**Background**

Forklifts with a common four-cylinder petrol engine outlive their fuel pumps. Garages need a replacement: a mechanical fuel pump, driven by the engine's camshaft, with a sediment bowl that hangs below it.

**Goals**

- Draw petrol from a tank up to 0.5 m below the pump, starting with a dry hose.
- Deliver at least 1 L/min to an open pipe at 1,000 camshaft rpm.
- Hold 20 to 30 kPa at the outlet when the carburettor's needle shuts, for as long as the engine runs.
- Catch water and grit. The driver empties the bowl and changes the filter without tools.
- An internal leak must show outside and must not put petrol into the crankcase.
- A garage can renew the worn pumping parts without dismantling the drive.

**Constraints**

- Mounting: a vertical face with two M8 studs, level and 42 mm apart. The opening between them is 25 mm wide at the studs' line and narrows to 12 mm at its ends, 15 mm below that line and 21 mm above it.
- Drive: an eccentric with 5.3 mm total lift. It makes contact about 43 mm inside the face and 13 mm below the studs' line, and pushes towards the pump, 42° below horizontal. Engine and gasket scatter can bring it up to 2.5 mm closer, never farther.
- Pipes: 8 mm bore hose from the tank; 1/4 inch pipe to the carburettor with a 45° flare and 7/16-20 UNF nut (SAE J512).
- Room outside the face: 125 mm out, 100 mm across, 180 mm high. Mass at most 0.7 kg.
- Petrol, engine oil, vibration and road dirt, at -20 to +100 °C.
- 20,000 a year. It sells against other replacement pumps, so cost matters a great deal.
- The maker is a general fuel-system firm. It has machining, presswork, wire and tube work, heat treatment, plating and assembly, and regular suppliers of castings, forgings, mouldings and standard hardware.

The designer's answer:

## What the engine and carburettor ask

One litre a minute at 1,000 strokes is 1 cm³ delivered per stroke. I want several times that swept, because filling is incomplete and the pump must first draw air out of a dry hose. Lifting petrol 0.5 m takes 750 × 9.81 × 0.5 = 3.7 kPa.

The harder case is a shut needle. The cam keeps turning, yet pressure must stay within 20 to 30 kPa.

## Getting from a sloping push to a hanging bowl

| Choice | Alternative | Why it loses |
|---|---|---|
| Rocker arm through the opening | Plunger along the cam's push | It would cross the mounting face 43 × tan 42° = 39 mm below the contact, so 52 mm below the studs. The opening ends at 15 mm |
| Diaphragm | 24 mm piston, 2.4 cm³ at full lift | Enough volume, but a sliding seal in gritty petrol |
| Spring-driven delivery | Rigid link and relief valve | Needs another valve and a return passage |
| Bowl on a wire bail | Bolt through the bowl's floor | Needs a second seal at the lowest, wettest point |

The diaphragm lies level, with the arm above and the valves, filter and bowl below. The pivot stands 41 mm from the pull rod. The cam's push acts 54 mm from the pivot, so the rod moves 5.3 × 41/54 = 4.0 mm.

## A cam that never stops, a needle that does

The arm only lifts. Its forked end hooks under the rod's T-head and raises the diaphragm against a spring; the spring alone delivers. When the needle shuts, pressure holds the diaphragm up and the fork slides along the plain shank. A small return spring, 10 to 17 N, keeps the arm on the cam.

The housing stops the arm at both ends, 7 mm apart at the rod: 0.5 mm below the stroke and 2.5 mm above it. That upper margin is 3.3 mm at the cam.

## Spring force over area sets the pressure

The plates are 40 mm across and the castings' bore is 54.6 mm, before its edge is rounded. The mean, 47.3 mm, gives 1,760 mm² and 7.0 cm³ a stroke.

The spring is 1.5 mm wire, 20 mm outside, with 5 coils: 81,500 × 1.5⁴/(8 × 18.5³ × 5) = 1.6 N/mm. It gives 34 to 41 N over the stroke. Shut-off happens near the top, where 41/1,760 is 23 kPa. The bent diaphragm adds a little and the outlet valve takes some away; I estimate 23 kPa at the outlet. Four coils of 1.6 mm wire would be stiffer, 2.7 N/mm. Aimed at 26 kPa, they would reach 26 + 3 + 1.9 + 2.6 = 33.5 with a cam 2.5 mm closer, which also bends the diaphragm further, and 10% of spring scatter.

With the inlet blocked, I allow 35 kPa of suction, or 61 N. With 41 N of spring at the top of the nominal stroke and about 8 N of diaphragm stiffness, the rod carries 110 N and the cam about 90 N. The pin then bears on the arm's two walls at no more than 200/(2 × 1.6 × 5) = 12.5 MPa.

## Two equal valves on one deck

Both valves use the same seat, stem, disc and spring; one is turned over. Six 2 mm ports give 18.8 mm² and the outlet elbow's 4.8 mm bore 18.1 mm². At 1.2 mm lift the disc's edge opens π × 10 × 1.2 = 38 mm², so it does not throttle. One plate and two screws hold both seats on O-rings squeezed 23%.

## Keeping petrol out of the oil

A dry room separates the diaphragm from the arm. The diaphragm spring also presses the rod seal against its ledge, so the seal needs no fastener. A 2 mm hole falls outward from low in the room's wall and shows a split diaphragm.

## One nut for the bowl

At 1 N m and friction of 0.15, the M5 thumb nut gives 1,000/(0.13 + 0.39 + 1.11), or about 600 N. The gasket is squeezed from 4 to 3.4 mm, 15%. The nut backs off 8.6 mm, then the bail swings aside.

## Pieces, materials and processes

At this volume, tools for casting, pressing and heading pay back.

| Pieces | Material | Process and what it asks |
|---|---|---|
| Lever housing, valve body | Aluminium A380 | Pressure die cast, machined; draft and cored pockets. Zinc would weigh about 2.4 times as much |
| Rocker arm | S355 strip, 1.6 mm | Pressed, reamed, case hardened, pad ground; one thickness |
| Pull rod, bail stud | C10C steel | Cold headed, zinc plated; modest heads |
| Diaphragm | Nitrile on nylon cloth | Moulded onto the formed cloth |
| Rod seal | Nitrile | Moulded; parting off the sealing lip |
| Gasket, valve discs | Nitrile | Cut from sheet |
| Bowl, plates, seal retainer, valve retainer | DC01 steel | Pressed, zinc plated; generous radii on drawn parts |
| Valve seats, stems | Brass C260 | Stamped; headed and riveted |
| Arm and diaphragm springs | Spring steel | Coiled, phosphated; the diaphragm spring's load held to 5% at 16.6 mm long |
| Valve and filter springs | Stainless 304 | Coiled; they live in fuel and water |
| Bail | Spring steel wire, 4 mm | Bent, plated, baked |
| Thumb nut | Zinc | Die cast, tapped |
| Hose elbow | S235 steel | Turned block and tube, brazed |
| Outlet elbow | Brass CW617N | Hot forged, machined |

Bought: pivot pin, ball plugs, screws, spring washers, O-rings and the paper filter.

## Order of assembly

1. Fit return spring, arm and pin in the housing; press in and stake the ball plugs.
2. Stack seal, retainer, spring, plates and diaphragm on the rod and rivet its tail.
3. Push the T-head up through the fork and give it a quarter turn.
4. Build the valves, screw them to the body, and screw the body to the housing.
5. Seal in both elbows at their angles.
6. Add gasket, filter, filter spring, bowl and bail; tighten the nut.
7. Test every pump for leaks.

## Check against the brief

| Target | Verdict |
|---|---|
| Dry lift from 0.5 m | To be tested; about 24 kPa of dry suction estimated |
| 1 L/min | To be tested; about 1.6 L/min estimated |
| 20 to 30 kPa | To be tested at the extremes. Nominally 23. A cam 2.5 mm closer lifts the rod 1.9 mm more, which adds 1.8 from the spring and 1.9 from the diaphragm; spring scatter is 1.2. That gives 23 - 1.2 = 21.8 to 23 + 3.7 + 1.2 = 27.9. Rubber hardness and valve drop shift it too, and have 1.8 below and 2.1 above; trial pumps must show that they stay within that |
| Continuous shut-off | Drive runs free over the full stroke; life to be tested |
| Catch water and grit | To be tested |
| Bowl and filter without tools | Thumb nut, bail and push-on filter need none, but it isn't shown that fingers suffice: 1 N m on a 20.8 mm nut takes 1,000/20.8 = 48 N at each side. Drivers must try it; if it is too stiff, the nut must be wider |
| Leak shows outside, not in the crankcase | Drain and seal provided; seal life to be tested |
| Pumping parts renewed, drive left in place | Met: with the pipes and bail off, six screws and a quarter turn free the diaphragm, two more screws the valves |
| Studs, opening and cam position | Studs met: 8.5 mm holes, 42 mm apart. Opening met: at the face, arm and spring are at most 10.5 mm wide and lie within 9 mm below and 18 mm above the studs' line over the arm's whole swing, where it is at least 12 mm wide. Cam: 3.3 mm of margin for the 2.5 mm; the pump's own tolerances must still be added up against the 0.8 mm left |
| Hose and pipe | Met: 8 mm tube with 9.5 mm bead; SAE 45° flare, 7/16-20 UNF |
| 125 × 100 × 180 mm | Met with the bail closed: 110 × 89 × 160. Missed during cleaning only if the bail is swung right up: it then passes 82 mm to one side of the pump's axis, where the hose elbow opposite leaves 100 - 51 = 49. Held 30° aside, it already lets the bowl down and out. The nut's far edge, 72.3 mm from the hinge and 10.4 mm off the stud's axis, then reaches 72.3 × sin 30° + 10.4 × cos 30° = 45 mm. Still to be tried with a driver's hands in that room |
| 0.7 kg | Met: 0.54 kg |
| Petrol, oil, dirt, vibration, -20 to +100 °C | To be tested |
| 20,000 a year | Processes suit it |
| Low cost | Not costed; pieces, tools and assembly must be priced against rival pumps before release |

Weak spots, all still open:

- If the bail breaks, petrol falls beside a running engine, so its wire is 4 mm. Wire of 3.2 mm would be stressed to about 1,200 MPa by estimate; 1,200 × (3.2/4)³ is about 610 MPa. Its hooks are bent on an inside radius of half a wire, so the wire must pass a wrap test. At assembly each leg spreads 6 mm, plus the 2 mm that it is bent in. By estimate that takes the insides of the lower bends to 1,400 MPa, and again whenever a garage takes the bail off, so the wire needs a tensile strength of at least 1,700 MPa. Fatigue at the hooks under engine vibration has yet to be worked out; too short a life means thicker wire.
- The arm's inside bends are 0.8 of its thickness, which needs a cold-forming grade of S355.
- The flange screws' axes lie only 3 mm outside the bowl ring. They go in sideways and need a slim blade, under 5.6 mm thick where the bail's pads come within 2.8 mm of two axes.
- The diaphragm's rim has no metal stop, so its screws need a controlled 0.6 N m. The garage's instructions must give this torque and that blade.
- The valve body is thick under the outlet drilling and may be porous there. Trial castings must be cut open; pores would call for coring or impregnation.

design.py (build123d, millimetres) builds the pieces and their assembly, and ends with product, the parts list, where each made piece names the folder of its shop programs. Its other words: bodies: what moves as one, the first standing still; joins: how the copies of a body hold; joints: a tree, each at 0 in the pose drawn; after: joints that move first; holds_by: the pair that keeps a setting, or hand, or load; stops: copies that meet at the end of a range; followers: pushed along until they touch; springs: their two ends; order: each copy with the way it comes from, and how far; show: about six seconds of the product at work; stands: false if it is held, hung or bolted down; mounted: what a wall, door or bench holds; slings: cloth or cord fast to two bodies; part_of: the larger machine; yearly: how many are made in a year; spec: the ratings, loads, sizes and flows of such a product. Part 1 of 2:

FILE: design.py
"""Cam-driven diaphragm fuel pump with a sediment bowl."""
from functools import cache
from math import asin, atan2, cos, degrees, hypot, radians, sin, tan

from build123d import *


# Diaphragm joint
FLANGE_R, CLAMP_R = 37.5, 27.3
SCREWS, SCREW_CIRCLE_R, SCREW_L = 6, 33, 14
M4, M4_CORE, M4_CLEAR, LOCK_WASHER_T = 4, 3.3, 4.5, 0.9
RIM_FREE, RIM_T = 3, 2.5
WEB_FREE, WEB_T, PLY_T = 1.2, 1, 0.3
STROKE, TAKE_UP, OVERTRAVEL = 4, 0.5, 2.5  # at the rod: the cam's stroke, and the free travel below and above it
TRAVEL = TAKE_UP + STROKE + OVERTRAVEL

# Lever housing: z = 0 is its diaphragm face
TOWER_R, TOWER_TOP = 12, 45
FACE_X, BACK_X, SEAT_X, FACE_TOP = 48, 33, 34.2, 47.5
BOLT_Y, BOLT_Z, BOLT_D, EAR_R, GUSSET_Y = 21, 22, 8.5, 9, 15  # engine face for two M8 studs and nuts
PIVOT_X, PIVOT_Z, PIN_D, PIN_L, LUG_Y = 41, 36.5, 5, 35, 24
PIN_BORE, BALL_DEPTH = 4.97, 2.7  # reamed 0.03 under the bought pin and balls
STAKE_R, STAKE_DEPTH, STAKE_LIP_R = 3.2, 0.65, 1.95
PANEL_X, PANEL_Z, PANEL_R = 22.5, 23.5, 8.8
LEDGE_Z, SPRING_ROOM_R, ROD_ROOM_R = 21, 11.3, 7.5
ARM_PLAY, TUNNEL_DRAFT, TUNNEL_ROOF = 0.25, 1.4, 37.4  # the tunnel's walls guide the arm's hub
WINDOW_Y, WINDOW_SILL, WINDOW_TOP, WINDOW_DEPTH = 12.6, 11.2, 31, 12  # cores the flange, inside the gasket's land
RETURN_X, RETURN_Z, POST_R, POST_L, PEG_R, PEG_L, BLIND_TAP = 36, 19, 3.4, 5.5, 2.5, 6, 7.8
VENT_D, VENT = 2, Pos(0, FLANGE_R, 1.9) * Rot(-98, 0, 0)

# Rocker arm: the origin is its pivot
ARM_W, ARM_T, ARM_BEND_R, EYE_R, EYE_D = 10.5, 1.6, 1.3, 5, 5.12
CRANK, CRANK_R, PAD_SLOPE, PAD_L, BACK_SLOPE = (32.5, -8.5), 20, 48, 43, 27
THROAT, TIP_DEPTH = (28, -13.2, 4), 3.5
FOLD = ARM_T + ARM_BEND_R
TONGUE = ARM_W / 2 - FOLD
LUG_X, LUG_W, LUG_ROOT = 16, 6.4, 21.5
SHOULDER_X, TANG_W, TANG_L = 14.4, 4.7, 4.5  # the return spring stands on two shoulders, round a tang
FORK_R, FORK_TOP, FORK_BOTTOM, FORK_W, HUB_L = 2.4, -4.7, -9.5, 8.7, 2.5

# Pull rod, diaphragm plates and rod seal
ROD_D, TAIL_D, RIVET_D, RIVET_H = 5, 3.5, 5.5, 1.2
ROD_HEAD_D, ROD_HEAD_W, ROD_HEAD_H, FLATS_A = 9, 5.1, 2.5, 45
PLATE_R, PLATE_T, PLATE_HOLE, CUP_T, CUP_HOLE = 20, 1, 3.6, 0.8, 5.3
SEAL_R, SEAL_FLANGE, SEAL_FREE, SEAL_T, SEAL_RIDGE_R = 10.8, 1.4, 2, 1.7, 9.2
SAG = 2.8  # the web's middle below the rim's, with the arm on its lower stop
WEB_LINE = [(TAIL_D / 2 - 0.2, -SAG - WEB_FREE / 2), (21.2, -SAG - WEB_FREE / 2), (23.4, RIM_FREE / 2 - WEB_FREE), (FLANGE_R, RIM_FREE / 2 - WEB_FREE)]
GRIP = 2 * PLATE_T + WEB_T
ROD_TAIL = [(0, -GRIP - RIVET_H), (RIVET_D / 2, -GRIP - RIVET_H, 0.8), (RIVET_D / 2, -GRIP), (TAIL_D / 2, -GRIP)]
PLATE_LINE = [(PLATE_HOLE / 2, 0), (11, 0), (13.5, 1.2), (16, 0), (18.5, 0), (21, 1.7)]
CUP_LINE = [(CUP_HOLE / 2, -2.2), (5, -2.2), (7.6, 0), (SEAL_R, 0)]
WEB_RADII, PLATE_RADII, CUP_RADII = [2.5, 1.6], [3, 2, 3, 3], [2.4, 1.6]

# Valve body: z = 0 is its diaphragm face; angles run from +x
PAD_Z, DRUM_R, WALL_R, RING_R, RING_TOP, RING_Z = -4.5, 27, 22, 30, -29, -35
RECESS_R, GASKET_Z = 27.5, -31.5
INLET_A, INLET_Z, INLET_FACE, INLET_BOSS_R = 270, -22.5, 34, 9
OUTLET_A, OUTLET_Z, OUTLET_FACE, OUTLET_BOSS_R = 206, -19.7, 48.5, 9.7
STUB_A, STUB_Z, STUB_FACE, STUB_R = 330, -23, 34, 6
SPARE_AT, SPARE_R, SPARE_D, SPARE_DEPTH = 38, 9, 9.4, 5
BUMPS, BUMP_AT, BUMP_R, BUMP_Z = (235, 313), 17, 7.5, -14.5
PORT_D, PORT_PITCH, PORT_CORE, PORT_TAP, PORT_MOUTH = 9.73, 0.907, 8.7, 9, 10.7  # ISO 7-1 Rp 1/8
INLET_DRILL, OUTLET_DRILL = 17, 35
HOOK_Z, HOOK_HOLE, HOOK_DEPTH = -28, 4.2, 6
DECK_Z, DECK_R, WELL_R = -11, 19.3, 5.7
INLET_VALVE, OUTLET_VALVE, DECK_SCREW_Y, DECK_SCREW_L, DECK_TAP = -7.3, 10.7, 9.5, 8, 8  # along the outlet's axis
SPIGOT_R, SPIGOT_TIP_R, SPIGOT_BORE_R, SPIGOT_Z, LIP_R = 6, 4.9, 3.7, -42, 22.5

# Check valves
SEAT_D, SEAT_T, SEAT_PORTS, SEAT_PORT_D, SEAT_PORT_R, SEAT_HOLE = 16.8, 0.8, 6, 2, 3.3, 2.1
POCKET_D, POCKET_DEPTH, GROOVE_DEPTH, ORING_ID, ORING_CORD = 17, 0.9, 1.95, 13, 1.5  # the O-ring lies in a groove 2 wide, squeezed 23%
DISC_D, DISC_T, DISC_HOLE, LIFT = 10, 1, 3.1, 1.2
STEM_D, GUIDE_D, STEM_H, STEM_HEAD_D, STEM_HEAD_H, STEM_TAIL_D, STEM_RIVET_D, STEM_RIVET_H = 2.8, 4.8, 5, 7, 0.9, 2, 3, 0.6
STEM_TAIL = [(0, -SEAT_T - STEM_RIVET_H), (STEM_RIVET_D / 2, -SEAT_T - STEM_RIVET_H, 0.4), (STEM_RIVET_D / 2, -SEAT_T), (STEM_TAIL_D / 2, -SEAT_T)]
RETAINER_T, RETAINER_HOLE, RETAINER_W = 2, 11.4, 16.4

# Bowl, bail and thumb nut
GASKET_D, GASKET_ID, GASKET_FREE, GASKET_T = 54, 44.2, 4, 3.4  # stretched over the lip, it stays up when the bowl is off
BOWL_T, BOWL_H, BOWL_R, SKIRT_R, SKIRT_H = 0.8, 44, 23.6, 26.4, 3
BOWL_LINE = [(0, -BOWL_H), (12, -BOWL_H), (BOWL_R - 0.9, -35), (BOWL_R, -BOWL_T), (SKIRT_R - 0.2, -BOWL_T), (SKIRT_R, -SKIRT_H)]
BOWL_RADII = [5, 7, 1.3, 1.3]
FILTER_D, FILTER_H, FILTER_DISH, FILTER_GRIP = 34, 27, 2.5, 0.2
WIRE_D, BAIL_H, HOOK_R, BAIL_R = 4, 74.5, 4, 6  # hard-drawn spring wire; 610 MPa under the 600 N of an oiled nut at 1 N m
HOOK_FACE, BAIL_PINCH = RING_R + 0.2, 1.5  # the legs are bent 1.5 degrees further in, so the hooks bear on the holes' floors
BAIL_SIDE = [(HOOK_FACE - HOOK_DEPTH, 0), (33.8, 0), (29.9, -45), (15.3, -BAIL_H)]
BAIL_RADII = [HOOK_R, *[BAIL_R] * 4, HOOK_R]
BAIL_SWING = [-28.5, 135]  # from the spare boss to the flange
M5, M5_PITCH, M5_CORE = 5, 0.8, 4.2
STUD_D, STUD_TOP, STUD_PLAIN, STUD_TIP, POINT_D, POINT_L, PINCH = 6.6, 20.5, 4.4, -7.5, 5.8, 3, 1.9
NUT_R, NUT_H, LOBES, LOBE_H, FLUTE_R, FLUTE_DEPTH, COLLAR_R, NUT_DISH = 10.4, 12.8, 8, 5.8, 7, 0.9, 8.6, 1.6

# Elbows
TAPER, GAUGE_L, USEFUL_L, ENGAGED, NIPPLE_L, NIPPLE_BORE = 1 / 16, 4, 6.5, 6, 9, 5.5  # ISO 7-1 R 1/8, wedged a turn and a half past hand-tight
NIPPLE_D = PORT_D - GAUGE_L * TAPER
HEX_AF, HEX_L, SOCKET_D, SOCKET_DEPTH = 14, 14, 8.1, 3.2
TUBE_D, TUBE_BORE, TUBE_REACH, TUBE_LEAN, BEAD_D, BEAD_L = 8, 6, 34.5, 30, 9.5, 6  # for 8 mm hose
TUBE_L = TUBE_REACH - HEX_AF / 2 + SOCKET_DEPTH
TAIL_SIDE = [(TUBE_D / 2, 0), (TUBE_D / 2, SOCKET_DEPTH - 0.1), (TUBE_D / 2 + 0.4, SOCKET_DEPTH + 0.7), (TUBE_D / 2, SOCKET_DEPTH + 1.4),
             (TUBE_D / 2, TUBE_L - BEAD_L - 1.5), (BEAD_D / 2, TUBE_L - BEAD_L), (BEAD_D / 2, TUBE_L - BEAD_L + 0.5), (TUBE_D / 2 - 0.2, TUBE_L)]
CROWN_R, CROWN_H, CHAMFER = 6.8, 0.85, 0.8
BLOCK_DRILL, KNEE_DRILL = NIPPLE_L + 10, 2
ELBOW_AF, ELBOW_W, KNEE, LEG_HEX, LEG_L, ELBOW_BORE = 9.8, 11, 11.5, 10, 22, 4.8
UNION_D, UNION_PITCH, NOSE_TIP_D, NOSE_D, NOSE_L = 11.11, 1.27, 5.5, 8.7, 2.4  # SAE J512 45 degree flare for 1/4 tube, 7/16-20 UNF
NIPPLE_SIDE = [(NIPPLE_D / 2 - CHAMFER, 0), ((NIPPLE_D + CHAMFER * TAPER) / 2, -CHAMFER), ((NIPPLE_D + NIPPLE_L * TAPER) / 2, -NIPPLE_L)]
UNION_SIDE = [(NOSE_TIP_D / 2, 0), (NOSE_D / 2, (NOSE_TIP_D - NOSE_D) / 2), (NOSE_D / 2, -NOSE_L), (UNION_D / 2, (NOSE_D - UNION_D) / 2 - NOSE_L),
              (UNION_D / 2, LEG_HEX + 0.2 - LEG_L)]

# Places that follow
VALVES_MID = (INLET_VALVE + OUTLET_VALVE) / 2
WEB_Z = -RIM_T / 2 - SAG
PLATE_Z = WEB_Z + WEB_T / 2
HEAD_Z = PIVOT_Z + FORK_TOP
ROOF_Z = HEAD_Z + ROD_HEAD_H + TRAVEL + 0.5
ROD_L = HEAD_Z - PLATE_Z - PLATE_T
CUP_Z = LEDGE_Z - SEAL_T - CUP_T
BOWL_Z = GASKET_Z - GASKET_T
NUT_Z = BOWL_Z - BOWL_H
FILTER_SPRING_Z = NUT_Z + BOWL_T
BAR_Z = HOOK_Z - BAIL_H
NUT_RUN = round((NUT_Z - NUT_H + NUT_DISH + 0.6 - BAR_Z - STUD_PLAIN) / M5_PITCH * 360)
FORK_Z = FORK_TOP - FORK_R
CAM_LOW, CAM_HIGH, SWING = (round(degrees(asin((FORK_Z + lift) / hypot(PIVOT_X, FORK_Z)) - atan2(FORK_Z, PIVOT_X)), 2)
                            for lift in (TAKE_UP, TAKE_UP + STROKE, TRAVEL))

# Springs: wire, outside diameter, active coils, free length, fitted length
DIAPHRAGM_SPRING = (1.5, 20, 5, 41.5, CUP_Z - PLATE_Z - PLATE_T)  # 34 to 41 N over the stroke; the outlet shuts off at 23 kPa
RETURN_SPRING = (0.8, 6.8, 8, 23.5, PIVOT_X + SHOULDER_X - RETURN_X)  # 10 to 17 N, too short to buckle
VALVE_SPRING = (0.3, 5.8, 4, 4.8, STEM_H - DISC_T)  # opens at 4 kPa
FILTER_SPRING = (1.2, 20, 2.5, 28, RING_Z - FILTER_H + FILTER_DISH - FILTER_SPRING_Z)  # as wide as the bowl's floor, which centres it

UP = (Align.CENTER, Align.CENTER, Align.MIN)
DOWN = (Align.CENTER, Align.CENTER, Align.MAX)
PLAN = Plane.XY.rotated((0, 0, -90))  # for outlines that are symmetric about x


def outline(*corners):
    """A polygon; a third number rounds that corner."""
    with BuildSketch() as sketch:
        Polygon(*[c[:2] for c in corners], align=None)
        for x, y, radius in (c for c in corners if len(c) > 2):
            fillet(sketch.vertices().sort_by_distance((x, y))[0], radius)
    return sketch.sketch


def both_sides(*half):
    """An outline that is symmetric about its upright axis."""
    return outline(*half, *[(-c[0], *c[1:]) for c in reversed(half) if c[0]])


def round_body(*corners):
    """The solid that a half section (r, z) sweeps about z."""
    with BuildPart() as body:
        with BuildSketch(Plane.XZ):
            add(outline(*corners))
        revolve(axis=Axis.Z)
    return body.part


def beside(line, radii, gap):
    """The rounded corners of a line that runs so far to the left of another; radii are those of that other."""
    corners = []
    ways = [(Vector(b) - Vector(a)).normalized() for a, b in zip(line, line[1:])]
    for point, u, v, radius in zip(line, ways[:1] + ways, ways + ways[-1:], [0, *radii, 0]):
        other = Vector(point) + Vector(0, 0, 1).cross(u + v) * gap / (1 + u.dot(v))
        turn = gap if u.cross(v).Z > 0 else -gap
        corners.append((other.X, other.Y, radius - turn) if radius else (other.X, other.Y))
    return corners


def strip(line, radii, thickness, gap=0):
    """The section of a sheet that lies to the left of a line."""
    return beside(line, radii, gap) + beside(line, radii, gap + thickness)[::-1]


def radial(angle, z, r=0):
    """A place whose z points away from the pump's axis."""
    return Rot(0, 0, angle) * Pos(r, 0, z) * Rot(0, 90, 0)


def drilled(d, depth):
    """The room that a twist drill leaves below z = 0."""
    return round_body((0, 0), (d / 2, 0), (d / 2, -depth), (0, -depth - 0.3 * d))


def tapped(d, core, thread, depth, mouth):
    """A blind tapped hole below z = 0, with a countersink."""
    return round_body((0, 0), (mouth / 2, 0), (d / 2, (d - mouth) / 2), (d / 2, -thread), (core / 2, -thread), (core / 2, -depth), (0, -depth - 0.3 * core))


def along_back(x):
    """A point of the arm's back, between the crank and the pivot."""
    return x, CRANK[1] + (CRANK[0] - x) * tan(radians(BACK_SLOPE))


def along_pad(length, depth=0):
    """A point of the arm, from the crank along the cam pad and below it."""
    c, s = cos(radians(PAD_SLOPE)), sin(radians(PAD_SLOPE))
    return CRANK[0] + length * c - depth * s, CRANK[1] - length * s - depth * c


SCREW_PLACES = PolarLocations(SCREW_CIRCLE_R, SCREWS).locations
BOLT_PLACES = [Pos(FACE_X, side * BOLT_Y, BOLT_Z) * Rot(0, 90, 0) for side in (-1, 1)]
LUG_PLACES = [Pos(PIVOT_X, side * LUG_Y, PIVOT_Z) * Rot(-90 * side, 0, 0) for side in (-1, 1)]
DECK = Rot(0, 0, OUTLET_A) * Pos(0, 0, DECK_Z)
VALVE_PLACES = [DECK * Pos(at, 0) for at in (INLET_VALVE, OUTLET_VALVE)]
DECK_SCREW_PLACES = [DECK * Pos(VALVES_MID, side * DECK_SCREW_Y) for side in (-1, 1)]
INLET, OUTLET = radial(INLET_A, INLET_Z, INLET_FACE), radial(OUTLET_A, OUTLET_Z, OUTLET_FACE)
SOCKET = radial(90, HEX_L / 2, HEX_AF / 2)
HOOK_PLACES = [radial(angle, HOOK_Z, HOOK_FACE) for angle in (0, 180)]


@cache
def housing_outside(stock=0):
    """The lever housing's skin, drafted from the plane y = 0."""
    with BuildPart() as skin:
        # flange, dome and rod tower
        add(round_body((0, 0), (FLANGE_R, 0), (FLANGE_R, 2.8, 0.8), (34.7, 6.4, 1.5), (29, 7, 3), (14.5, 22, 3), (TOWER_R, 24.5, 3),
                       (TOWER_R - 0.4, TOWER_TOP - 0.4, 1.5), (0, TOWER_TOP)))
        # rib behind the tower
        with BuildSketch(Plane.XZ):
            add(outline((-16, 15), (-9, 15), (-9, TOWER_TOP - 1), (-14.5, TOWER_TOP - 1, 1.5)))
        extrude(amount=2, both=True, taper=5)
        fillet(skin.edges(Select.NEW), 1.2)
        # neck with its flared top rib: x, wall, rib, rib's underside, crown, top
        for x, wall, rib, under, crown, top in ((2, 7.3, 8.8, 38, 5.6, 41.8), (26, 9.2, 11, 35.2, 6, 43.6), (35, 9.8, 13.6, 34.2, 7, 45)):
            with BuildSketch(Plane.YZ.offset(x)):
                add(both_sides((wall, 4), (wall, under - 0.2, 0.6), (rib, under, 0.5), (rib, 39.3, 1), (crown, top - 0.2, 2), (0, top)))
        loft(ruled=True)
        with Locations(*[Pos(PANEL_X, side * 7.7, PANEL_Z) * Rot(-90 * side, 0, 0) for side in (-1, 1)]):
            add(round_body((0, 0), (PANEL_R - 0.3, 0, 0.8), (PANEL_R + 0.5, 3), (0, 3)), mode=Mode.SUBTRACT)
        # round-bottomed gusset under the engine flange
        for x, side in ((BACK_X - 2, 3.5), (FACE_X + 1, 9.3)):
            with BuildSketch(Plane.YZ.offset(x)):
                add(both_sides((0, side / 4), (7.5, side / 4 + 0.6, 10), (GUSSET_Y, side, 0.8), (GUSSET_Y, 13.5), (0, 14)))
        loft()
        # engine flange with two ears, whose backs are flat for the nuts
        with BuildPart() as flange:
            with BuildSketch(Plane.YZ.offset(BACK_X)):
                add(both_sides((0, 6), (BOLT_Y + EAR_R, BOLT_Z - 6.6, EAR_R), (BOLT_Y + EAR_R, BOLT_Z + EAR_R - 0.3, EAR_R - 0.3),
                               (12.5, BOLT_Z + EAR_R + 0.3), (12.5, 39.6, 2), (7, 45.3, 3), (0, 45.5)))
            extrude(amount=FACE_X + 2 - BACK_X)
            with BuildSketch(PLAN):
                add(both_sides((0, SEAT_X - 0.2), (BOLT_Y + EAR_R + 1, SEAT_X + 0.15), (BOLT_Y + EAR_R + 1, FACE_X + 3)))
            extrude(amount=50, mode=Mode.INTERSECT)
            fillet(flange.edges().filter_by(lambda e: e.center().X < SEAT_X + 1 and abs(e.center().Y) > 13), 1)
        # its crown carries the gasket's land over the tunnel
        for x, foot, top in ((SEAT_X + 2, 12, 43.5), (FACE_X + 1, 17.5, FACE_TOP + 0.3)):
            with BuildSketch(Plane.YZ.offset(x)):
                add(both_sides((foot, 30), (11.5, top - 5, 2), (7, top - 0.2, 3), (0, top)))
        loft()
        # pivot lugs
        for y, x0, x1, top in ((LUG_Y, 35.8, 46.2, 41.5), (0, SEAT_X + 0.1, FACE_X + 1, 42.3), (-LUG_Y, 35.8, 46.2, 41.5)):
            with BuildSketch(Plane.XZ.offset(y)):
                add(outline((x0, 27), (x1, 27), (x1, top, 2.5), (x0, top, 2.5)))
        loft(ruled=True)
        split(bisect_by=Plane.YZ.offset(FACE_X + stock), keep=Keep.BOTTOM)
    return skin.part


def spring_room():
    """The dry room over the diaphragm, the seal's ledge, the rod's bore and a pocket that cores the neck"""
    with BuildPart() as room:
        add(round_body((0, -1), (30, -1), (30, 0), (CLAMP_R, 0, 2), (26, 4.8, 2), (SPRING_ROOM_R + 0.3, 18.5, 2), (SPRING_ROOM_R, LEDGE_Z, 0.4),
                       (ROD_ROOM_R, LEDGE_Z, 0.5), (ROD_ROOM_R - 0.6, ROOF_Z, 1), (0, ROOF_Z)))
        with BuildSketch(Plane.XY.offset(3)):
            with Locations((20, 0)):
                RectangleRounded(12.6, 10, 3)
        extrude(amount=LEDGE_Z - 2.5, taper=2.5)
        fillet(room.edges(Select.LAST).group_by(Axis.Z)[-1], 1)
    return room.part

def arm_room():
    """The arm's tunnel with its two stops, and the return spring's seat and peg"""
    stop, mouth, slope = PIVOT_Z + FORK_BOTTOM, FACE_X + 1, tan(radians(TUNNEL_DRAFT))
    with BuildPart() as room:
        with BuildSketch(Plane.XZ):
            add(outline((2, stop + 0.08), (9, stop - 0.1, 3), (RETURN_X - POST_L, 25, 0.8), (RETURN_X - POST_L, 12, 1.5), (36.4, 11.7, 1), (36.8, 7.4, 1), (mouth, 7),
                        (mouth, 42.8), (PIVOT_X, 42.5, 20), (2, TUNNEL_ROOF)))
        extrude(amount=8, both=True)
        with BuildSketch(PLAN):
            add(both_sides(*[(ARM_W / 2 + ARM_PLAY + (x - PIVOT_X) * slope, x) for x in (0, mouth)]))
        extrude(amount=50, mode=Mode.INTERSECT)
        walls = room.faces().sort_by(SortBy.AREA)[-2:]
        fillet(walls.edges().filter_by_position(Axis.X, 2.5, FACE_X + 0.9), 0.55)
        with BuildPart() as window:
            with BuildSketch(Plane.YZ.offset(mouth)):
                add(both_sides((WINDOW_Y, WINDOW_SILL, 5), (WINDOW_Y, WINDOW_TOP, 2)))
            extrude(amount=-WINDOW_DEPTH, taper=3)
            fillet(window.edges().group_by(Axis.X)[0], 1)
        with Locations(radial(0, RETURN_Z, RETURN_X)):
            add(round_body((0, -POST_L), (POST_R + 0.3, -POST_L), (POST_R, 0), (PEG_R, 0), (PEG_R - 0.4, PEG_L, 0.8), (0, PEG_L)), mode=Mode.SUBTRACT)
    return room.part


@cache
def housing_blank():
    """The lever housing as machined, before the ball plugs are staked in."""
    with BuildPart() as housing:
        add(housing_outside())
        add([spring_room(), arm_room()], mode=Mode.SUBTRACT)
        with Locations(*BOLT_PLACES):
            Cylinder(BOLT_D / 2, 17, align=DOWN, mode=Mode.SUBTRACT)
        with Locations(*LUG_PLACES):
            add(round_body((0, 0), (PIN_BORE / 2 + 0.3, 0), (PIN_BORE / 2, -0.3), (PIN_BORE / 2, -LUG_Y), (0, -LUG_Y)), mode=Mode.SUBTRACT)
        with Locations(*[place * Rot(180, 0, 0) for place in SCREW_PLACES]):
            add(tapped(M4, M4_CORE, BLIND_TAP, BLIND_TAP + 1.3, M4 + 0.6), mode=Mode.SUBTRACT)
        with Locations(VENT):
            Cylinder(VENT_D / 2, 26, mode=Mode.SUBTRACT)
    return housing.part

def make_lever_housing():
    """A ring punch closes each mouth of the pin's bore over its ball."""
    with BuildPart() as housing:
        add(housing_blank())
        with Locations(*LUG_PLACES):
            Cylinder(STAKE_R, STAKE_DEPTH, align=DOWN, mode=Mode.SUBTRACT)
            add(round_body((STAKE_LIP_R, -STAKE_DEPTH), (STAKE_R, -STAKE_DEPTH), (STAKE_R, -BALL_DEPTH), (PIN_D / 2, -BALL_DEPTH),
                           (PIN_D / 2 - 0.1, 0.8 - BALL_DEPTH), (STAKE_LIP_R, 1.6 - BALL_DEPTH)))
    return housing.part


def boss(face, radius):
    """A tapered boss that runs from inside the wall to its face."""
    return round_body((0, 17), (radius + 0.02 * (face - 17), 17), (radius, face, 1), (0, face))


@cache
def body_outside(stock=0):
    """The valve body's skin, drafted for four side slides."""
    with BuildPart() as skin:
        # flange, drum, wall and bowl ring
        add(round_body((0, stock), (FLANGE_R, stock), (FLANGE_R, -3.6, 1.2), (DRUM_R, -4.7, 1), (DRUM_R, -8.4, 2), (WALL_R, -9.3, 1),
                       (WALL_R, RING_TOP + 0.8, 1), (RING_R, RING_TOP, 0.8), (RING_R, RING_Z), (0, RING_Z)))
        # screw pads
        with BuildSketch(Plane.XY.offset(PAD_Z)):
            with PolarLocations(SCREW_CIRCLE_R, SCREWS):
                add(outline((-8, -11.2), (6.7, 0, 4), (-8, 11.2)))
        extrude(amount=2.5)
        # port bosses, stub, bail pads and the two low bumps
        for angle, z, face, radius in ((INLET_A, INLET_Z, INLET_FACE, INLET_BOSS_R), (OUTLET_A, OUTLET_Z, OUTLET_FACE, OUTLET_BOSS_R),
                                       (STUB_A, STUB_Z, STUB_FACE, STUB_R)):
            add(radial(angle, z) * boss(face, radius))
        add(radial(STUB_A, STUB_Z, STUB_FACE) * round_body((0, 0), (STUB_R - 2, 0), (STUB_R - 3, -0.4), (0, -0.4)), mode=Mode.SUBTRACT)
        for place in HOOK_PLACES:
            for depth, wide, high in ((0, 7.8, 6.8), (-10, 18, 8)):
                with BuildSketch(Plane(place).offset(depth)):
                    RectangleRounded(high, wide, 2)
            loft()
        with Locations(*[Rot(0, 0, angle) * Pos(BUMP_AT, 0, BUMP_Z) for angle in BUMPS]):
            add(round_body((0, -0.6), (BUMP_R, 0, 0.8), (BUMP_R, 7), (0, 7)))
        # spare boss under the outlet, its rib, and the web up to the flange
        outlet = Plane(Rot(0, 0, OUTLET_A))
        with BuildSketch(outlet.offset(RING_Z)):
            add(outline((20, -SPARE_R - 0.3), (SPARE_AT + SPARE_R, 0.2 - SPARE_R, SPARE_R - 0.3), (SPARE_AT + SPARE_R, SPARE_R - 0.2, SPARE_R - 0.3),
                        (20, SPARE_R + 0.3)))
            add(outline((44, -1.5), (OUTLET_FACE - 0.3, -1, 0.8), (OUTLET_FACE - 0.3, 1, 0.8), (44, 1.5)))
        extrude(amount=OUTLET_Z - RING_Z - 1)
        for z, reach in ((OUTLET_Z + 7, 42), (-2.5, FLANGE_R - 1)):
            with BuildSketch(outlet.offset(z)):
                add(outline((20, -4.2), (reach, -3.6, 1), (reach, 3.6, 1), (20, 4.2)))
        loft()
    return skin.part


def pump_room(stock=0):
    """The pumping chamber and the wells under the two valves"""
    with BuildPart() as room:
        add(round_body((0, 1), (30, 1), (30, 0), (CLAMP_R, 0, 2), (24.5, -4.3, 2), (DECK_R + 0.4, -6.3, 1.5), (DECK_R, DECK_Z + stock), (0, DECK_Z + stock)))
        for place, depth in zip(VALVE_PLACES, (18, 14.5)):
            add(place * round_body((0, 1), (WELL_R, 1), (WELL_R, -2), (WELL_R - 0.04 * depth, -depth, 1.5), (0, -depth)))
    return room.part


def bowl_room():
    """The gasket's recess and the gallery round the wells, with the filter's spigot"""
    ceiling = DECK_Z - 4
    with BuildPart() as room:
        add(round_body((0, ceiling), (WALL_R - 3.2, ceiling, 1), (WALL_R - 2.4, GASKET_Z), (RECESS_R, GASKET_Z, 0.5), (RECESS_R + 0.1, RING_Z),
                       (RECESS_R + 0.1, RING_Z - 1), (0, RING_Z - 1)))
        for start, end, turn, width, floor in ((INLET_VALVE, 0, 0, 17.4, -32), (0, 24, 0, 17.2, -28.5), (-DECK_SCREW_Y, DECK_SCREW_Y, 90, 9, -24)):
            with BuildSketch(Plane(DECK * Pos(VALVES_MID if turn else 0, 0, -3) * Rot(0, 0, turn))):
                with Locations(((start + end) / 2, 0)):
                    SlotCenterToCenter(end - start, width)
            extrude(amount=floor - DECK_Z + 3, taper=2, mode=Mode.SUBTRACT)
        add(round_body((0, -20), (SPIGOT_R + 1.9, -20), (SPIGOT_R + 1.5, RING_Z), (SPIGOT_R, RING_Z), (SPIGOT_R, RING_Z - 2), (0, RING_Z - 2)),
            mode=Mode.SUBTRACT)
        roots = room.faces().sort_by(Axis.Z)[-1].edges()
        fillet(roots.filter_by(lambda e: e.geom_type != GeomType.CIRCLE or e.radius < 17), 0.5)
    return room.part


def spigots():
    """The filter's coned spigot, and the lip that centres gasket and bowl"""
    return [round_body((0, RING_Z), (SPIGOT_R, RING_Z), (SPIGOT_R, RING_Z - 2.5), (SPIGOT_TIP_R, SPIGOT_Z, 0.6), (0, SPIGOT_Z)),
            round_body((WALL_R - 2.4, GASKET_Z), (LIP_R + 0.8, GASKET_Z + 0.5), (LIP_R + 0.8, GASKET_Z), (LIP_R, GASKET_Z, 0.5),
                       (LIP_R - 0.45, SPIGOT_Z, 0.8), (WALL_R - 1.9, SPIGOT_Z, 0.5))]


def spigot_bore():
    return round_body((0, -22), (SPIGOT_BORE_R - 0.6, -22, 0.8), (SPIGOT_BORE_R, SPIGOT_Z), (0, SPIGOT_Z))


def pockets_from_below():
    """The spare boss's blind hole and coring slot, and the inlet's channel."""
    with BuildPart() as pockets:
        add(Rot(0, 0, OUTLET_A) * Pos(SPARE_AT, 0, RING_Z) * round_body((0, 0), (SPARE_D / 2, 0), (SPARE_D / 2 - 0.4, SPARE_DEPTH, 0.8), (0, SPARE_DEPTH)))
        # a slot beside the gasket keeps the spare boss sound
        with BuildSketch(Plane.XY.offset(RING_Z)):
            SlotArc(CenterArc((0, 0), RECESS_R + 0.5, OUTLET_A - 9, 18, mode=Mode.PRIVATE), 2.8)
        extrude(amount=7, taper=3)
        # the channel down from the inlet
        with BuildSketch(Plane(Rot(0, 0, INLET_A) * Pos(WALL_R - 2, 0, SPIGOT_Z))):
            RectangleRounded(7, 12, 2)
        extrude(amount=INLET_Z + 6 - SPIGOT_Z, taper=1.5)
    return pockets.part


def stub_pocket():
    """Cores the stub from behind"""
    return Pos(radial(STUB_A, STUB_Z, STUB_FACE - 7.5).position) * radial(OUTLET_A + 180, 0) * round_body((0, -0.5), (2.6, -0.5, 1.5), (3.2, 11), (0, 11))


@cache
def make_valve_body():
    with BuildPart() as body:
        add(body_outside())
        add([pump_room(), bowl_room(), stub_pocket()], mode=Mode.SUBTRACT)
        add(spigots())
        add([spigot_bore(), pockets_from_below()], mode=Mode.SUBTRACT)
        with Locations(*VALVE_PLACES):
            add(round_body((0, 0), (POCKET_D / 2, 0), (POCKET_D / 2, -GROOVE_DEPTH), (ORING_ID / 2, -GROOVE_DEPTH), (ORING_ID / 2, -POCKET_DEPTH),
                           (0, -POCKET_DEPTH)), mode=Mode.SUBTRACT)
        with Locations(*DECK_SCREW_PLACES):
            add(tapped(M4, M4_CORE, DECK_TAP, DECK_TAP + 2, M4 + 0.6), mode=Mode.SUBTRACT)
        with Locations(*SCREW_PLACES):
            Cylinder(M4_CLEAR / 2, 6, align=DOWN, mode=Mode.SUBTRACT)
        for port, depth in ((INLET, INLET_DRILL), (OUTLET, OUTLET_DRILL)):
            add(port * tapped(PORT_D, PORT_CORE, PORT_TAP, depth, PORT_MOUTH), mode=Mode.SUBTRACT)
        with Locations(*HOOK_PLACES):
            add(drilled(HOOK_HOLE, HOOK_DEPTH), mode=Mode.SUBTRACT)
            Cone(HOOK_HOLE / 2, HOOK_HOLE / 2 + 0.4, 0.4, align=DOWN, mode=Mode.SUBTRACT)
    return body.part


def arm_form(inset):
    """The cranked ridge that the arm's outer skin lies on, or a skin so much further in; it narrows toward the fork."""
    back = beside([along_pad(PAD_L + 6), CRANK, along_back(-PIVOT_X - 8)], [CRANK_R], inset)
    with BuildPart() as form:
        with BuildSketch(Plane.XZ):
            add(outline(*back, (back[-1][0], -55), (back[0][0], -55)))
        extrude(amount=ARM_W / 2 - inset, both=True)
        fillet(form.edges().filter_by(lambda e: e.center().Z > -45 and abs(e.center().Y) > 1 and -PIVOT_X < e.center().X < 60), FOLD - inset)
        with BuildSketch(PLAN):
            add(both_sides((FORK_W / 2 - inset, -PIVOT_X - 10), (FORK_W / 2 - inset, 5 - PIVOT_X), (ARM_W / 2 - inset, -HUB_L), (ARM_W / 2 + 1, -HUB_L), (ARM_W / 2 + 1, 80)))
        extrude(amount=60, both=True, mode=Mode.INTERSECT)
    return form.part


def arm_side():
    """The arm's outline from the side, from the cam pad's tip round by the fork."""
    return [along_pad(PAD_L, -1), (*along_pad(PAD_L, TIP_DEPTH), 1.8), THROAT, (8, -7.3, 20), (12 - PIVOT_X, FORK_BOTTOM, 20), (-PIVOT_X - FORK_R, FORK_BOTTOM, 1.5),
            (-PIVOT_X - FORK_R, FORK_TOP, FORK_R), (6 - PIVOT_X, FORK_TOP, 4), (0.5, EYE_R + 0.5, EYE_R), along_back(LUG_ROOT - 2), (CRANK[0], -3)]


def tongue_line():
    """The back's inner end, which folds down as the spring lug and then points into the spring."""
    level = RETURN_Z - PIVOT_Z + ARM_T / 2
    return [along_back(LUG_ROOT + 1), along_back(LUG_X), (LUG_X, level), (SHOULDER_X - TANG_L, level)]


@cache
def arm_pressing():
    """One channel, unbroken round the crank; its walls run on as the fork."""
    inside = ARM_W / 2 - ARM_T
    with BuildPart() as arm:
        add(arm_form(0))
        add(arm_form(ARM_T), mode=Mode.SUBTRACT)
        with BuildSketch(Plane.XZ):
            add(outline(*arm_side()))
        extrude(amount=ARM_W, both=True, mode=Mode.INTERSECT)
        with BuildSketch(PLAN):
            add(both_sides((inside, -HUB_L), (inside, LUG_ROOT, 0.6), (TONGUE, LUG_ROOT, 0.6), (TONGUE, LUG_ROOT - 1)))
        extrude(amount=15, both=True, mode=Mode.SUBTRACT)
        with BuildPart():
            with BuildSketch(Plane.XZ):
                add(outline(*strip(tongue_line(), [FOLD, ARM_BEND_R], ARM_T)))
            extrude(amount=inside, both=True)
            with BuildSketch(PLAN):
                add(both_sides((TANG_W / 2 - 0.8, SHOULDER_X - TANG_L), (TANG_W / 2, SHOULDER_X - TANG_L + 1.2), (TANG_W / 2, SHOULDER_X),
                               (LUG_W / 2, SHOULDER_X), (LUG_W / 2, LUG_X + 2), (TONGUE, LUG_ROOT - 1.5), (TONGUE, CRANK[0])))
            extrude(amount=25, both=True, mode=Mode.INTERSECT)
    return arm.part


def make_rocker_arm():
    with BuildPart() as arm:
        add(arm_pressing())
        Cylinder(EYE_D / 2, 2 * ARM_W, rotation=(90, 0, 0), mode=Mode.SUBTRACT)
    return arm.part


def diaphragm_layer(*section):
    with BuildPart() as layer:
        add(round_body(*section))
        with Locations(*SCREW_PLACES):
            Cylinder(M4_CLEAR / 2, 2 * RIM_FREE, mode=Mode.SUBTRACT)
    return layer.part


def make_diaphragm_ply():
    """Nylon cloth on the dry side, which carries the pressure; its threads end at the rim."""
    return diaphragm_layer(*strip(WEB_LINE, WEB_RADII, PLY_T, WEB_FREE - PLY_T))


def make_diaphragm():
    """Nitrile, cured into the ply, with a thick sealing rim and a fold that stays slack over the whole travel."""
    section = strip(WEB_LINE, WEB_RADII, WEB_FREE - PLY_T)
    section[3:4] = (CLAMP_R, WEB_LINE[-1][1], 1), (CLAMP_R + 1.5, -RIM_FREE / 2), (FLANGE_R, -RIM_FREE / 2)
    return diaphragm_layer(*section)


def make_diaphragm_plate():
    with BuildPart() as plate:
        add(round_body(*strip(PLATE_LINE, PLATE_RADII, PLATE_T)))
        Cylinder(PLATE_R, 10, mode=Mode.INTERSECT)
    return plate.part


def make_seal_retainer():
    with BuildPart() as cup:
        add(round_body(*strip(CUP_LINE, CUP_RADII, CUP_T)))
    return cup.part


def make_rod_seal():
    with BuildPart() as seal:
        add(round_body((5.2, 0, 0.5), (SEAL_R, 0), (SEAL_R, SEAL_FLANGE), (6.4, SEAL_FLANGE, 0.5), (3.8, 4.6, 0.8), (3.7, 6), (ROD_D / 2 + 0.3, 6),
                       (ROD_D / 2 - 0.2, 5.3), (ROD_D / 2 - 0.2, 4.2, 0.5)))
        # a narrow ridge, which the diaphragm spring alone can squeeze against the ledge
        add(round_body((SEAL_RIDGE_R - 0.6, SEAL_FLANGE), (SEAL_RIDGE_R + 0.6, SEAL_FLANGE), (SEAL_RIDGE_R + 0.3, SEAL_FREE), (SEAL_RIDGE_R - 0.3, SEAL_FREE)))
    return seal.part


def rod_section(tail):
    """The pull rod from its shoulder at z = 0 up, after the given tail."""
    return [*tail, (TAIL_D / 2, 0), (ROD_D / 2, 0), (ROD_D / 2, ROD_L - 0.2), (ROD_D / 2 + 0.2, ROD_L), (ROD_HEAD_D / 2, ROD_L),
            (ROD_HEAD_D / 2, ROD_L + ROD_HEAD_H - 0.4), (ROD_HEAD_D / 2 - 0.4, ROD_L + ROD_HEAD_H), (0, ROD_L + ROD_HEAD_H)]


def flatted_rod(section):
    """Two flats make the head a T, which passes the fork and hooks on with a quarter turn."""
    with BuildPart() as rod:
        add(round_body(*section))
        with Locations((0, 0, ROD_L)), PolarLocations((ROD_HEAD_W + ROD_D) / 2, 2, start_angle=FLATS_A):
            Box(ROD_D, ROD_HEAD_D, 3 * ROD_HEAD_H, mode=Mode.SUBTRACT)
    return rod.part


def make_pull_rod():
    return flatted_rod(rod_section(ROD_TAIL))


def make_spring(wire, outer, coils, free, fitted):
    with BuildPart() as spring:
        with BuildSketch():
            Circle(outer / 2)
            Circle(outer / 2 - wire, mode=Mode.SUBTRACT)
        extrude(amount=fitted)
    return spring.part


def make_diaphragm_spring():
    return make_spring(*DIAPHRAGM_SPRING)


def make_return_spring():
    return make_spring(*RETURN_SPRING)


def make_valve_spring():
    return make_spring(*VALVE_SPRING)


def make_filter_spring():
    return make_spring(*FILTER_SPRING)


def make_valve_seat():
    with BuildPart() as seat:
        with BuildSketch():
            Circle(SEAT_D / 2)
            Circle(SEAT_HOLE / 2, mode=Mode.SUBTRACT)
            with PolarLocations(SEAT_PORT_R, SEAT_PORTS):
                Circle(SEAT_PORT_D / 2, mode=Mode.SUBTRACT)
        extrude(amount=-SEAT_T)
    return seat.part


def stem_section(tail):
    """The valve stem from the seat's face up, after the given tail; its step stops the disc."""
    step = DISC_T + LIFT
    return [*tail, (STEM_TAIL_D / 2, 0), (STEM_D / 2, 0), (STEM_D / 2, step), (GUIDE_D / 2, step), (GUIDE_D / 2, STEM_H), (STEM_HEAD_D / 2, STEM_H),
            (STEM_HEAD_D / 2, STEM_H + STEM_HEAD_H - 0.2), (STEM_HEAD_D / 2 - 0.2, STEM_H + STEM_HEAD_H), (0, STEM_H + STEM_HEAD_H)]


def make_valve_stem():
    with BuildPart() as stem:
        add(round_body(*stem_section(STEM_TAIL)))
    return stem.part


def make_ring(outer, inner, thickness):
    with BuildPart() as ring:
        with BuildSketch():
            Circle(outer / 2)
            Circle(inner / 2, mode=Mode.SUBTRACT)
        extrude(amount=thickness)
    return ring.part


def make_valve_disc():
    return make_ring(DISC_D, DISC_HOLE, DISC_T)


def make_bowl_gasket():
    return make_ring(GASKET_D, GASKET_ID, GASKET_FREE)

def retainer_corners():
    """The retainer's outline: a bar over both seats, with an ear for each screw."""
    half, end, ear = RETAINER_W / 2, SEAT_D / 2 - 0.4, 4.5
    quarter = [((OUTLET_VALVE - INLET_VALVE) / 2 + end, half, end - 0.1), (ear, half, 1.2), (ear, DECK_SCREW_Y + ear, ear - 0.1)]
    top = quarter + [(-x, y, r) for x, y, r in quarter[::-1]]
    return top + [(-x, -y, r) for x, y, r in top]


def make_valve_retainer():
    with BuildPart() as retainer:
        with BuildSketch():
            add(outline(*retainer_corners()))
            with GridLocations(OUTLET_VALVE - INLET_VALVE, 0, 2, 1):
                Circle(RETAINER_HOLE / 2, mode=Mode.SUBTRACT)
            with GridLocations(0, 2 * DECK_SCREW_Y, 1, 2):
                Circle(M4_CLEAR / 2, mode=Mode.SUBTRACT)
        extrude(amount=RETAINER_T)
    return retainer.part


def make_bowl():
    with BuildPart() as bowl:
        add(round_body(*strip(BOWL_LINE, BOWL_RADII, BOWL_T)))
    return bowl.part


def bail_line():
    return [(-x, z) for x, z in BAIL_SIDE] + BAIL_SIDE[::-1]


def make_bail():
    with BuildPart() as bail:
        with BuildLine(Plane.XZ) as path:
            FilletPolyline(*bail_line(), radius=BAIL_RADII)
        with BuildSketch(Plane.YZ.offset(-BAIL_SIDE[0][0])):
            Circle(WIRE_D / 2)
        sweep(path=path.line)
    return bail.part


def stud_body(end):
    """The stud above its fork; z = 0 is the wire's middle."""
    return round_body((0, end), (STUD_D / 2, end), (STUD_D / 2, STUD_PLAIN - 0.3), (M5 / 2, STUD_PLAIN), (M5 / 2, STUD_TOP - 0.5),
                      (M5 / 2 - 0.5, STUD_TOP), (0, STUD_TOP))

def make_bail_stud():
    """Its forked end is pinched shut under the wire."""
    with BuildPart() as stud:
        add(stud_body(WIRE_D / 2))
        for turn in (0, 180):
            for z, d, pinch in ((WIRE_D / 2, STUD_D, 0), (-0.55, STUD_D, 0), (-3.75, STUD_D, PINCH), (STUD_TIP + POINT_L, STUD_D, PINCH),
                                (STUD_TIP, POINT_D, PINCH)):
                with BuildSketch(Plane(Rot(0, 0, turn) * Pos(0, -pinch, z))):
                    Circle(d / 2)
                    split(bisect_by=Plane.ZX.offset(WIRE_D / 2))
            loft(ruled=True)
    return stud.part


def nut_blank():
    """The thumb nut as cast; z = 0 bears on the bowl."""
    with BuildPart() as nut:
        with BuildSketch(Plane.XY.offset(LOBE_H - NUT_H)) as lobes:
            Circle(NUT_R)
            with PolarLocations(NUT_R - FLUTE_DEPTH + FLUTE_R, LOBES, start_angle=180 / LOBES):
                Circle(FLUTE_R, mode=Mode.SUBTRACT)
            fillet(lobes.vertices(), 1)
        extrude(amount=-LOBE_H, taper=1)
        add(round_body((0, LOBE_H - NUT_H), (COLLAR_R, LOBE_H - NUT_H), (COLLAR_R - 0.2, 0, 0.4), (0, 0)))
        add(round_body((0, -NUT_H), (7.8, -NUT_H), (7.5, NUT_DISH - NUT_H, 0.4), (0, NUT_DISH - NUT_H)), mode=Mode.SUBTRACT)
        add(round_body((0, 0), (0, -1), (4.5, -1, 0.4), (4.8, -6, 0.6), (6.5, -6, 0.6), (6.8, 0)), mode=Mode.SUBTRACT)  # cored collar
    return nut.part


def make_thumb_nut():
    with BuildPart() as nut:
        add(nut_blank())
        Cylinder(M5 / 2, NUT_H, align=DOWN, mode=Mode.SUBTRACT)
        with Locations((0, 0, NUT_DISH - NUT_H)):
            Cone(M5 / 2 + 1.1, M5 / 2, 1.1, align=UP, mode=Mode.SUBTRACT)
    return nut.part


def nipple():
    """A taper pipe thread; z = 0 is its shoulder."""
    return Pos(0, 0, NIPPLE_L) * round_body((0, 0), *NIPPLE_SIDE, (0, -NIPPLE_L))


def make_hose_block():
    """Hexagon block with a nipple along -z and a socket for the hose tail."""
    with BuildPart() as block:
        with BuildSketch():
            RegularPolygon(HEX_AF / 2, 6, major_radius=False)
        extrude(amount=HEX_L)
        add(round_body((0, 0), (CROWN_R, 0), (CROWN_R + 1.5, CROWN_H), (CROWN_R + 1.5, HEX_L - CROWN_H), (CROWN_R, HEX_L), (0, HEX_L)), mode=Mode.INTERSECT)
        add(nipple(), rotation=(180, 0, 0))
        add(Pos(0, 0, -NIPPLE_L) * Rot(180, 0, 0) * drilled(NIPPLE_BORE, BLOCK_DRILL), mode=Mode.SUBTRACT)
        with Locations(SOCKET):
            add(drilled(SOCKET_D, SOCKET_DEPTH), mode=Mode.SUBTRACT)
            add(drilled(ELBOW_BORE, HEX_AF / 2), mode=Mode.SUBTRACT)
    return block.part


def make_hose_tail():
    with BuildPart() as tail:
        add(round_body((TUBE_BORE / 2, 0), *TAIL_SIDE, (TUBE_BORE / 2, TUBE_L)))
    return tail.part


def elbow_knee(stock=0):
    """The forged six-sided legs along -x and +z; the dies part on y = 0."""
    half = ELBOW_W / 2
    with BuildPart() as knee:
        with BuildSketch(Plane.XZ):
            add(outline((-KNEE - 6, -half), (half, -half, half + 1), (half, LEG_HEX + 6), (-half, LEG_HEX + 6), (-half, half, 0.8), (-KNEE - 6, half)))
        extrude(amount=ELBOW_AF / 2, both=True, taper=30)
        split(bisect_by=Plane.XY.offset(LEG_HEX + stock), keep=Keep.BOTTOM)
        split(bisect_by=Plane.YZ.offset(-KNEE - stock))
    return knee.part


def make_brass_elbow():
    tip = KNEE + NIPPLE_L
    with BuildPart() as elbow:
        add(elbow_knee())
        with Locations((0, 0, LEG_L)):
            add(round_body((0, 0), *UNION_SIDE, (ELBOW_AF / 2 - 0.4, LEG_HEX - 1 - LEG_L), (0, LEG_HEX - 1 - LEG_L)))
            add(drilled(ELBOW_BORE, LEG_L), mode=Mode.SUBTRACT)
        with Locations(Rot(0, -90, 0)):
            add(Pos(0, 0, KNEE) * nipple())
            add(Pos(0, 0, tip) * drilled(NIPPLE_BORE, tip + KNEE_DRILL), mode=Mode.SUBTRACT)
    return elbow.part


def make_filter_element():
    """Pleated paper between two rubber caps: the open one grips the spigot, the closed one the spring"""
    pleats = 20
    with BuildPart() as element:
        with BuildSketch(Plane.XY.offset(-1)):
            Polygon(*[Vector(FILTER_D / 2 - (5 if k % 2 else 0.5), 0).rotate(Axis.Z, 180 * k / pleats) for k in range(2 * pleats)], align=None)
        extrude(amount=4 - FILTER_H)
        Cylinder(FILTER_D / 2, 2, align=DOWN)
        with Locations((0, 0, -FILTER_H)):
            Cylinder(FILTER_D / 2, 4, align=UP)
            Cylinder(FILTER_SPRING[1] / 2 - FILTER_GRIP, FILTER_DISH, align=UP, mode=Mode.SUBTRACT)
        add(round_body((0, 0), (SPIGOT_R + 0.4, 0), (SPIGOT_R - FILTER_GRIP, -0.6), (SPIGOT_R - FILTER_GRIP, -2), (11, -2), (11, 4 - FILTER_H), (0, 4 - FILTER_H)),
            mode=Mode.SUBTRACT)
    return element.part


def make_screw(length):
    """ISO 7045 M4 pan head with a cross recess."""
    with BuildPart() as screw:
        add(round_body((0, -length), (1.55, -length), (M4 / 2, 0.48 - length), (M4 / 2, 0), (4, 0), (4, 2.6, 1.4), (1.5, 3.1), (0, 3.1)))
        for turn in (0, 90):
            with BuildSketch(Plane.XZ.rotated((0, 0, turn))):
                add(both_sides((0.7, 0.8), (2.4, 3.2)))
            extrude(amount=0.45, both=True, mode=Mode.SUBTRACT)
    return screw.part


def make_lock_washer():
    with BuildPart() as washer:
        add(make_ring(7.6, 4.1, LOCK_WASHER_T))
        with Locations((3, 0)):
            Box(3, 0.4, LOCK_WASHER_T, align=UP, mode=Mode.SUBTRACT)
    return washer.part


def make_pivot_pin():
    with BuildPart() as pin:
        Cylinder(PIN_D / 2, PIN_L)
        chamfer(pin.edges().filter_by(GeomType.CIRCLE), 0.5)
    return pin.part


# The pump hangs from the engine; the stud's tip lies at z = 0. Rubber is drawn free, so it overlaps what squeezes it
BODY = Pos(0, 0, -BAR_Z - STUD_TIP)
HOUSING = BODY * Pos(0, 0, RIM_T)
PIVOT = HOUSING * Pos(PIVOT_X, 0, PIVOT_Z)
FLIP = Rot(180, 0, 0)
VALVES = [BODY * VALVE_PLACES[0], BODY * VALVE_PLACES[1] * Pos(0, 0, -SEAT_T) * FLIP]
BLOCK = BODY * INLET * Pos(0, 0, NIPPLE_L - ENGAGED) * Rot(0, 0, -90 - TUBE_LEAN)
TAIL = BLOCK * SOCKET * Pos(0, 0, -SOCKET_DEPTH)
ELBOW = BODY * Rot(0, 0, OUTLET_A) * Pos(OUTLET_FACE + NIPPLE_L - ENGAGED + KNEE, 0, OUTLET_Z)
RETURN = HOUSING * radial(0, RETURN_Z, RETURN_X)
WASHER_PLACES = [place * Pos(0, 0, PAD_Z) * FLIP for place in SCREW_PLACES] + [place * Pos(0, 0, RETAINER_T) for place in DECK_SCREW_PLACES]


def at(place, x=0, y=0, z=0):
    return [round(v, 3) for v in (place * Pos(x, y, z)).position]


def way(place):
    return [round(v, 4) for v in Plane(place).z_dir]


def numbered(name, count):
    return [f"{name}-{k + 1}" for k in range(count)]


def made(folder, material, finish, **more):
    return {"folder": folder, "material": material, "finish": finish, **more}


def threaded(male, d, pitch, start, end):
    return [{"male": male, "d": d, "pitch": pitch, "from": start, "to": end}]


def put(copy, come_from=None, travel=60, **more):
    return {"put": copy if isinstance(copy, list) else [copy], **({"from": come_from, "travel": travel} if come_from else {}), **more}


def valve_steps(n, tail):
    return {"group": f"valve {n}", "steps": [put(f"Valve stem-{n}"), *[put(f"{name}-{n}", tail, 15) for name in ("Valve spring", "Valve disc", "Valve seat")]]}


ABOVE, BELOW, ENGINE = [0, 0, 1], [0, 0, -1], [1, 0, 0]
ON_THE_ROD = ["Rod seal-1", "Seal retainer-1", "Diaphragm spring-1", "Diaphragm plate-1", "@web", "Diaphragm plate-2"]
ON_THE_DECK = [numbered("Valve O-ring", 2), "@valve 1", "@valve 2", "Valve retainer-1", ["Spring washer-7", "Spring washer-8"], numbered("Retainer screw", 2)]

product = {
    "name": "Mechanical fuel pump with sediment bowl",
    "yearly": 20000,
    "part_of": "forklift petrol engine",
    "stands": False,
    "mounted": ["Lever housing-1"],
    "pieces": {
        "Lever housing": made("lever_housing", "aluminium A380", "#9a9692 cast aluminium", set=True),
        "Valve body": made("valve_body", "aluminium A380", "#9a9692 cast aluminium"),
        "Rocker arm": made("rocker_arm", "structural steel S355", "blackened steel"),
        "Return spring": made("return_spring", "spring steel", "blackened steel"),
        "Pull rod": made("pull_rod", "cold-heading steel C10C", "zinc steel", set=True),
        "Diaphragm": made("diaphragm", "rubber NBR", "black rubber"),
        "Diaphragm ply": made("diaphragm_ply", "fabric", "grey fabric"),
        "Diaphragm plate": made("diaphragm_plate", "steel DC01", "zinc steel"),
        "Diaphragm spring": made("diaphragm_spring", "spring steel", "blackened steel"),
        "Rod seal": made("rod_seal", "rubber NBR", "black rubber"),
        "Seal retainer": made("seal_retainer", "steel DC01", "zinc steel"),
        "Valve seat": made("valve_seat", "brass C260", "brass"),
        "Valve stem": made("valve_stem", "brass C260", "brass", set=True),
        "Valve disc": made("valve_disc", "rubber NBR", "black rubber"),
        "Valve spring": made("valve_spring", "stainless steel 304", "stainless steel"),
        "Valve retainer": made("valve_retainer", "steel DC01", "zinc steel"),
        "Filter spring": made("filter_spring", "stainless steel 304", "stainless steel"),
        "Bowl gasket": made("bowl_gasket", "rubber NBR", "dark grey rubber"),
        "Bowl": made("bowl", "steel DC01", "zinc steel"),
        "Bail": made("bail", "spring steel", "zinc steel", flexible=True),
        "Bail stud": made("bail_stud", "cold-heading steel C10C", "zinc steel", set=True,
                          threads=threaded(True, M5, M5_PITCH, [0, 0, STUD_TOP], [0, 0, STUD_PLAIN + 1])),
        "Thumb nut": made("thumb_nut", "zinc", "zinc", threads=threaded(False, M5, M5_PITCH, [0, 0, -1], [0, 0, NUT_DISH - NUT_H])),
        "Hose block": made("hose_block", "mild steel S235", "zinc steel", threads=threaded(True, PORT_D, PORT_PITCH, [0, 0, -NIPPLE_L], [0, 0, USEFUL_L - NIPPLE_L])),
        "Hose tail": made("hose_tail", "mild steel S235", "zinc steel"),
        "Brass elbow": made("brass_elbow", "brass CW617N", "brass",
                            threads=threaded(True, PORT_D, PORT_PITCH, [-KNEE - NIPPLE_L, 0, 0], [USEFUL_L - KNEE - NIPPLE_L, 0, 0])),
        "Pivot pin": {"bought": f"ISO8734 {PIN_D}x{PIN_L} hardened and ground dowel pin", "material": "bearing steel 100Cr6", "finish": "steel"},
        "Ball plug": {"bought": f"BALL {PIN_D}"},
        "Flange screw": {"bought": f"ISO7045 M4x{SCREW_L}"},
        "Spring washer": {"bought": "DIN127 M4 spring lock washer", "material": "spring steel", "finish": "zinc steel"},
        "Retainer screw": {"bought": f"ISO7045 M4x{DECK_SCREW_L}"},
        "Valve O-ring": {"bought": f"ORING {ORING_ID}x{ORING_CORD}", "material": "rubber NBR"},
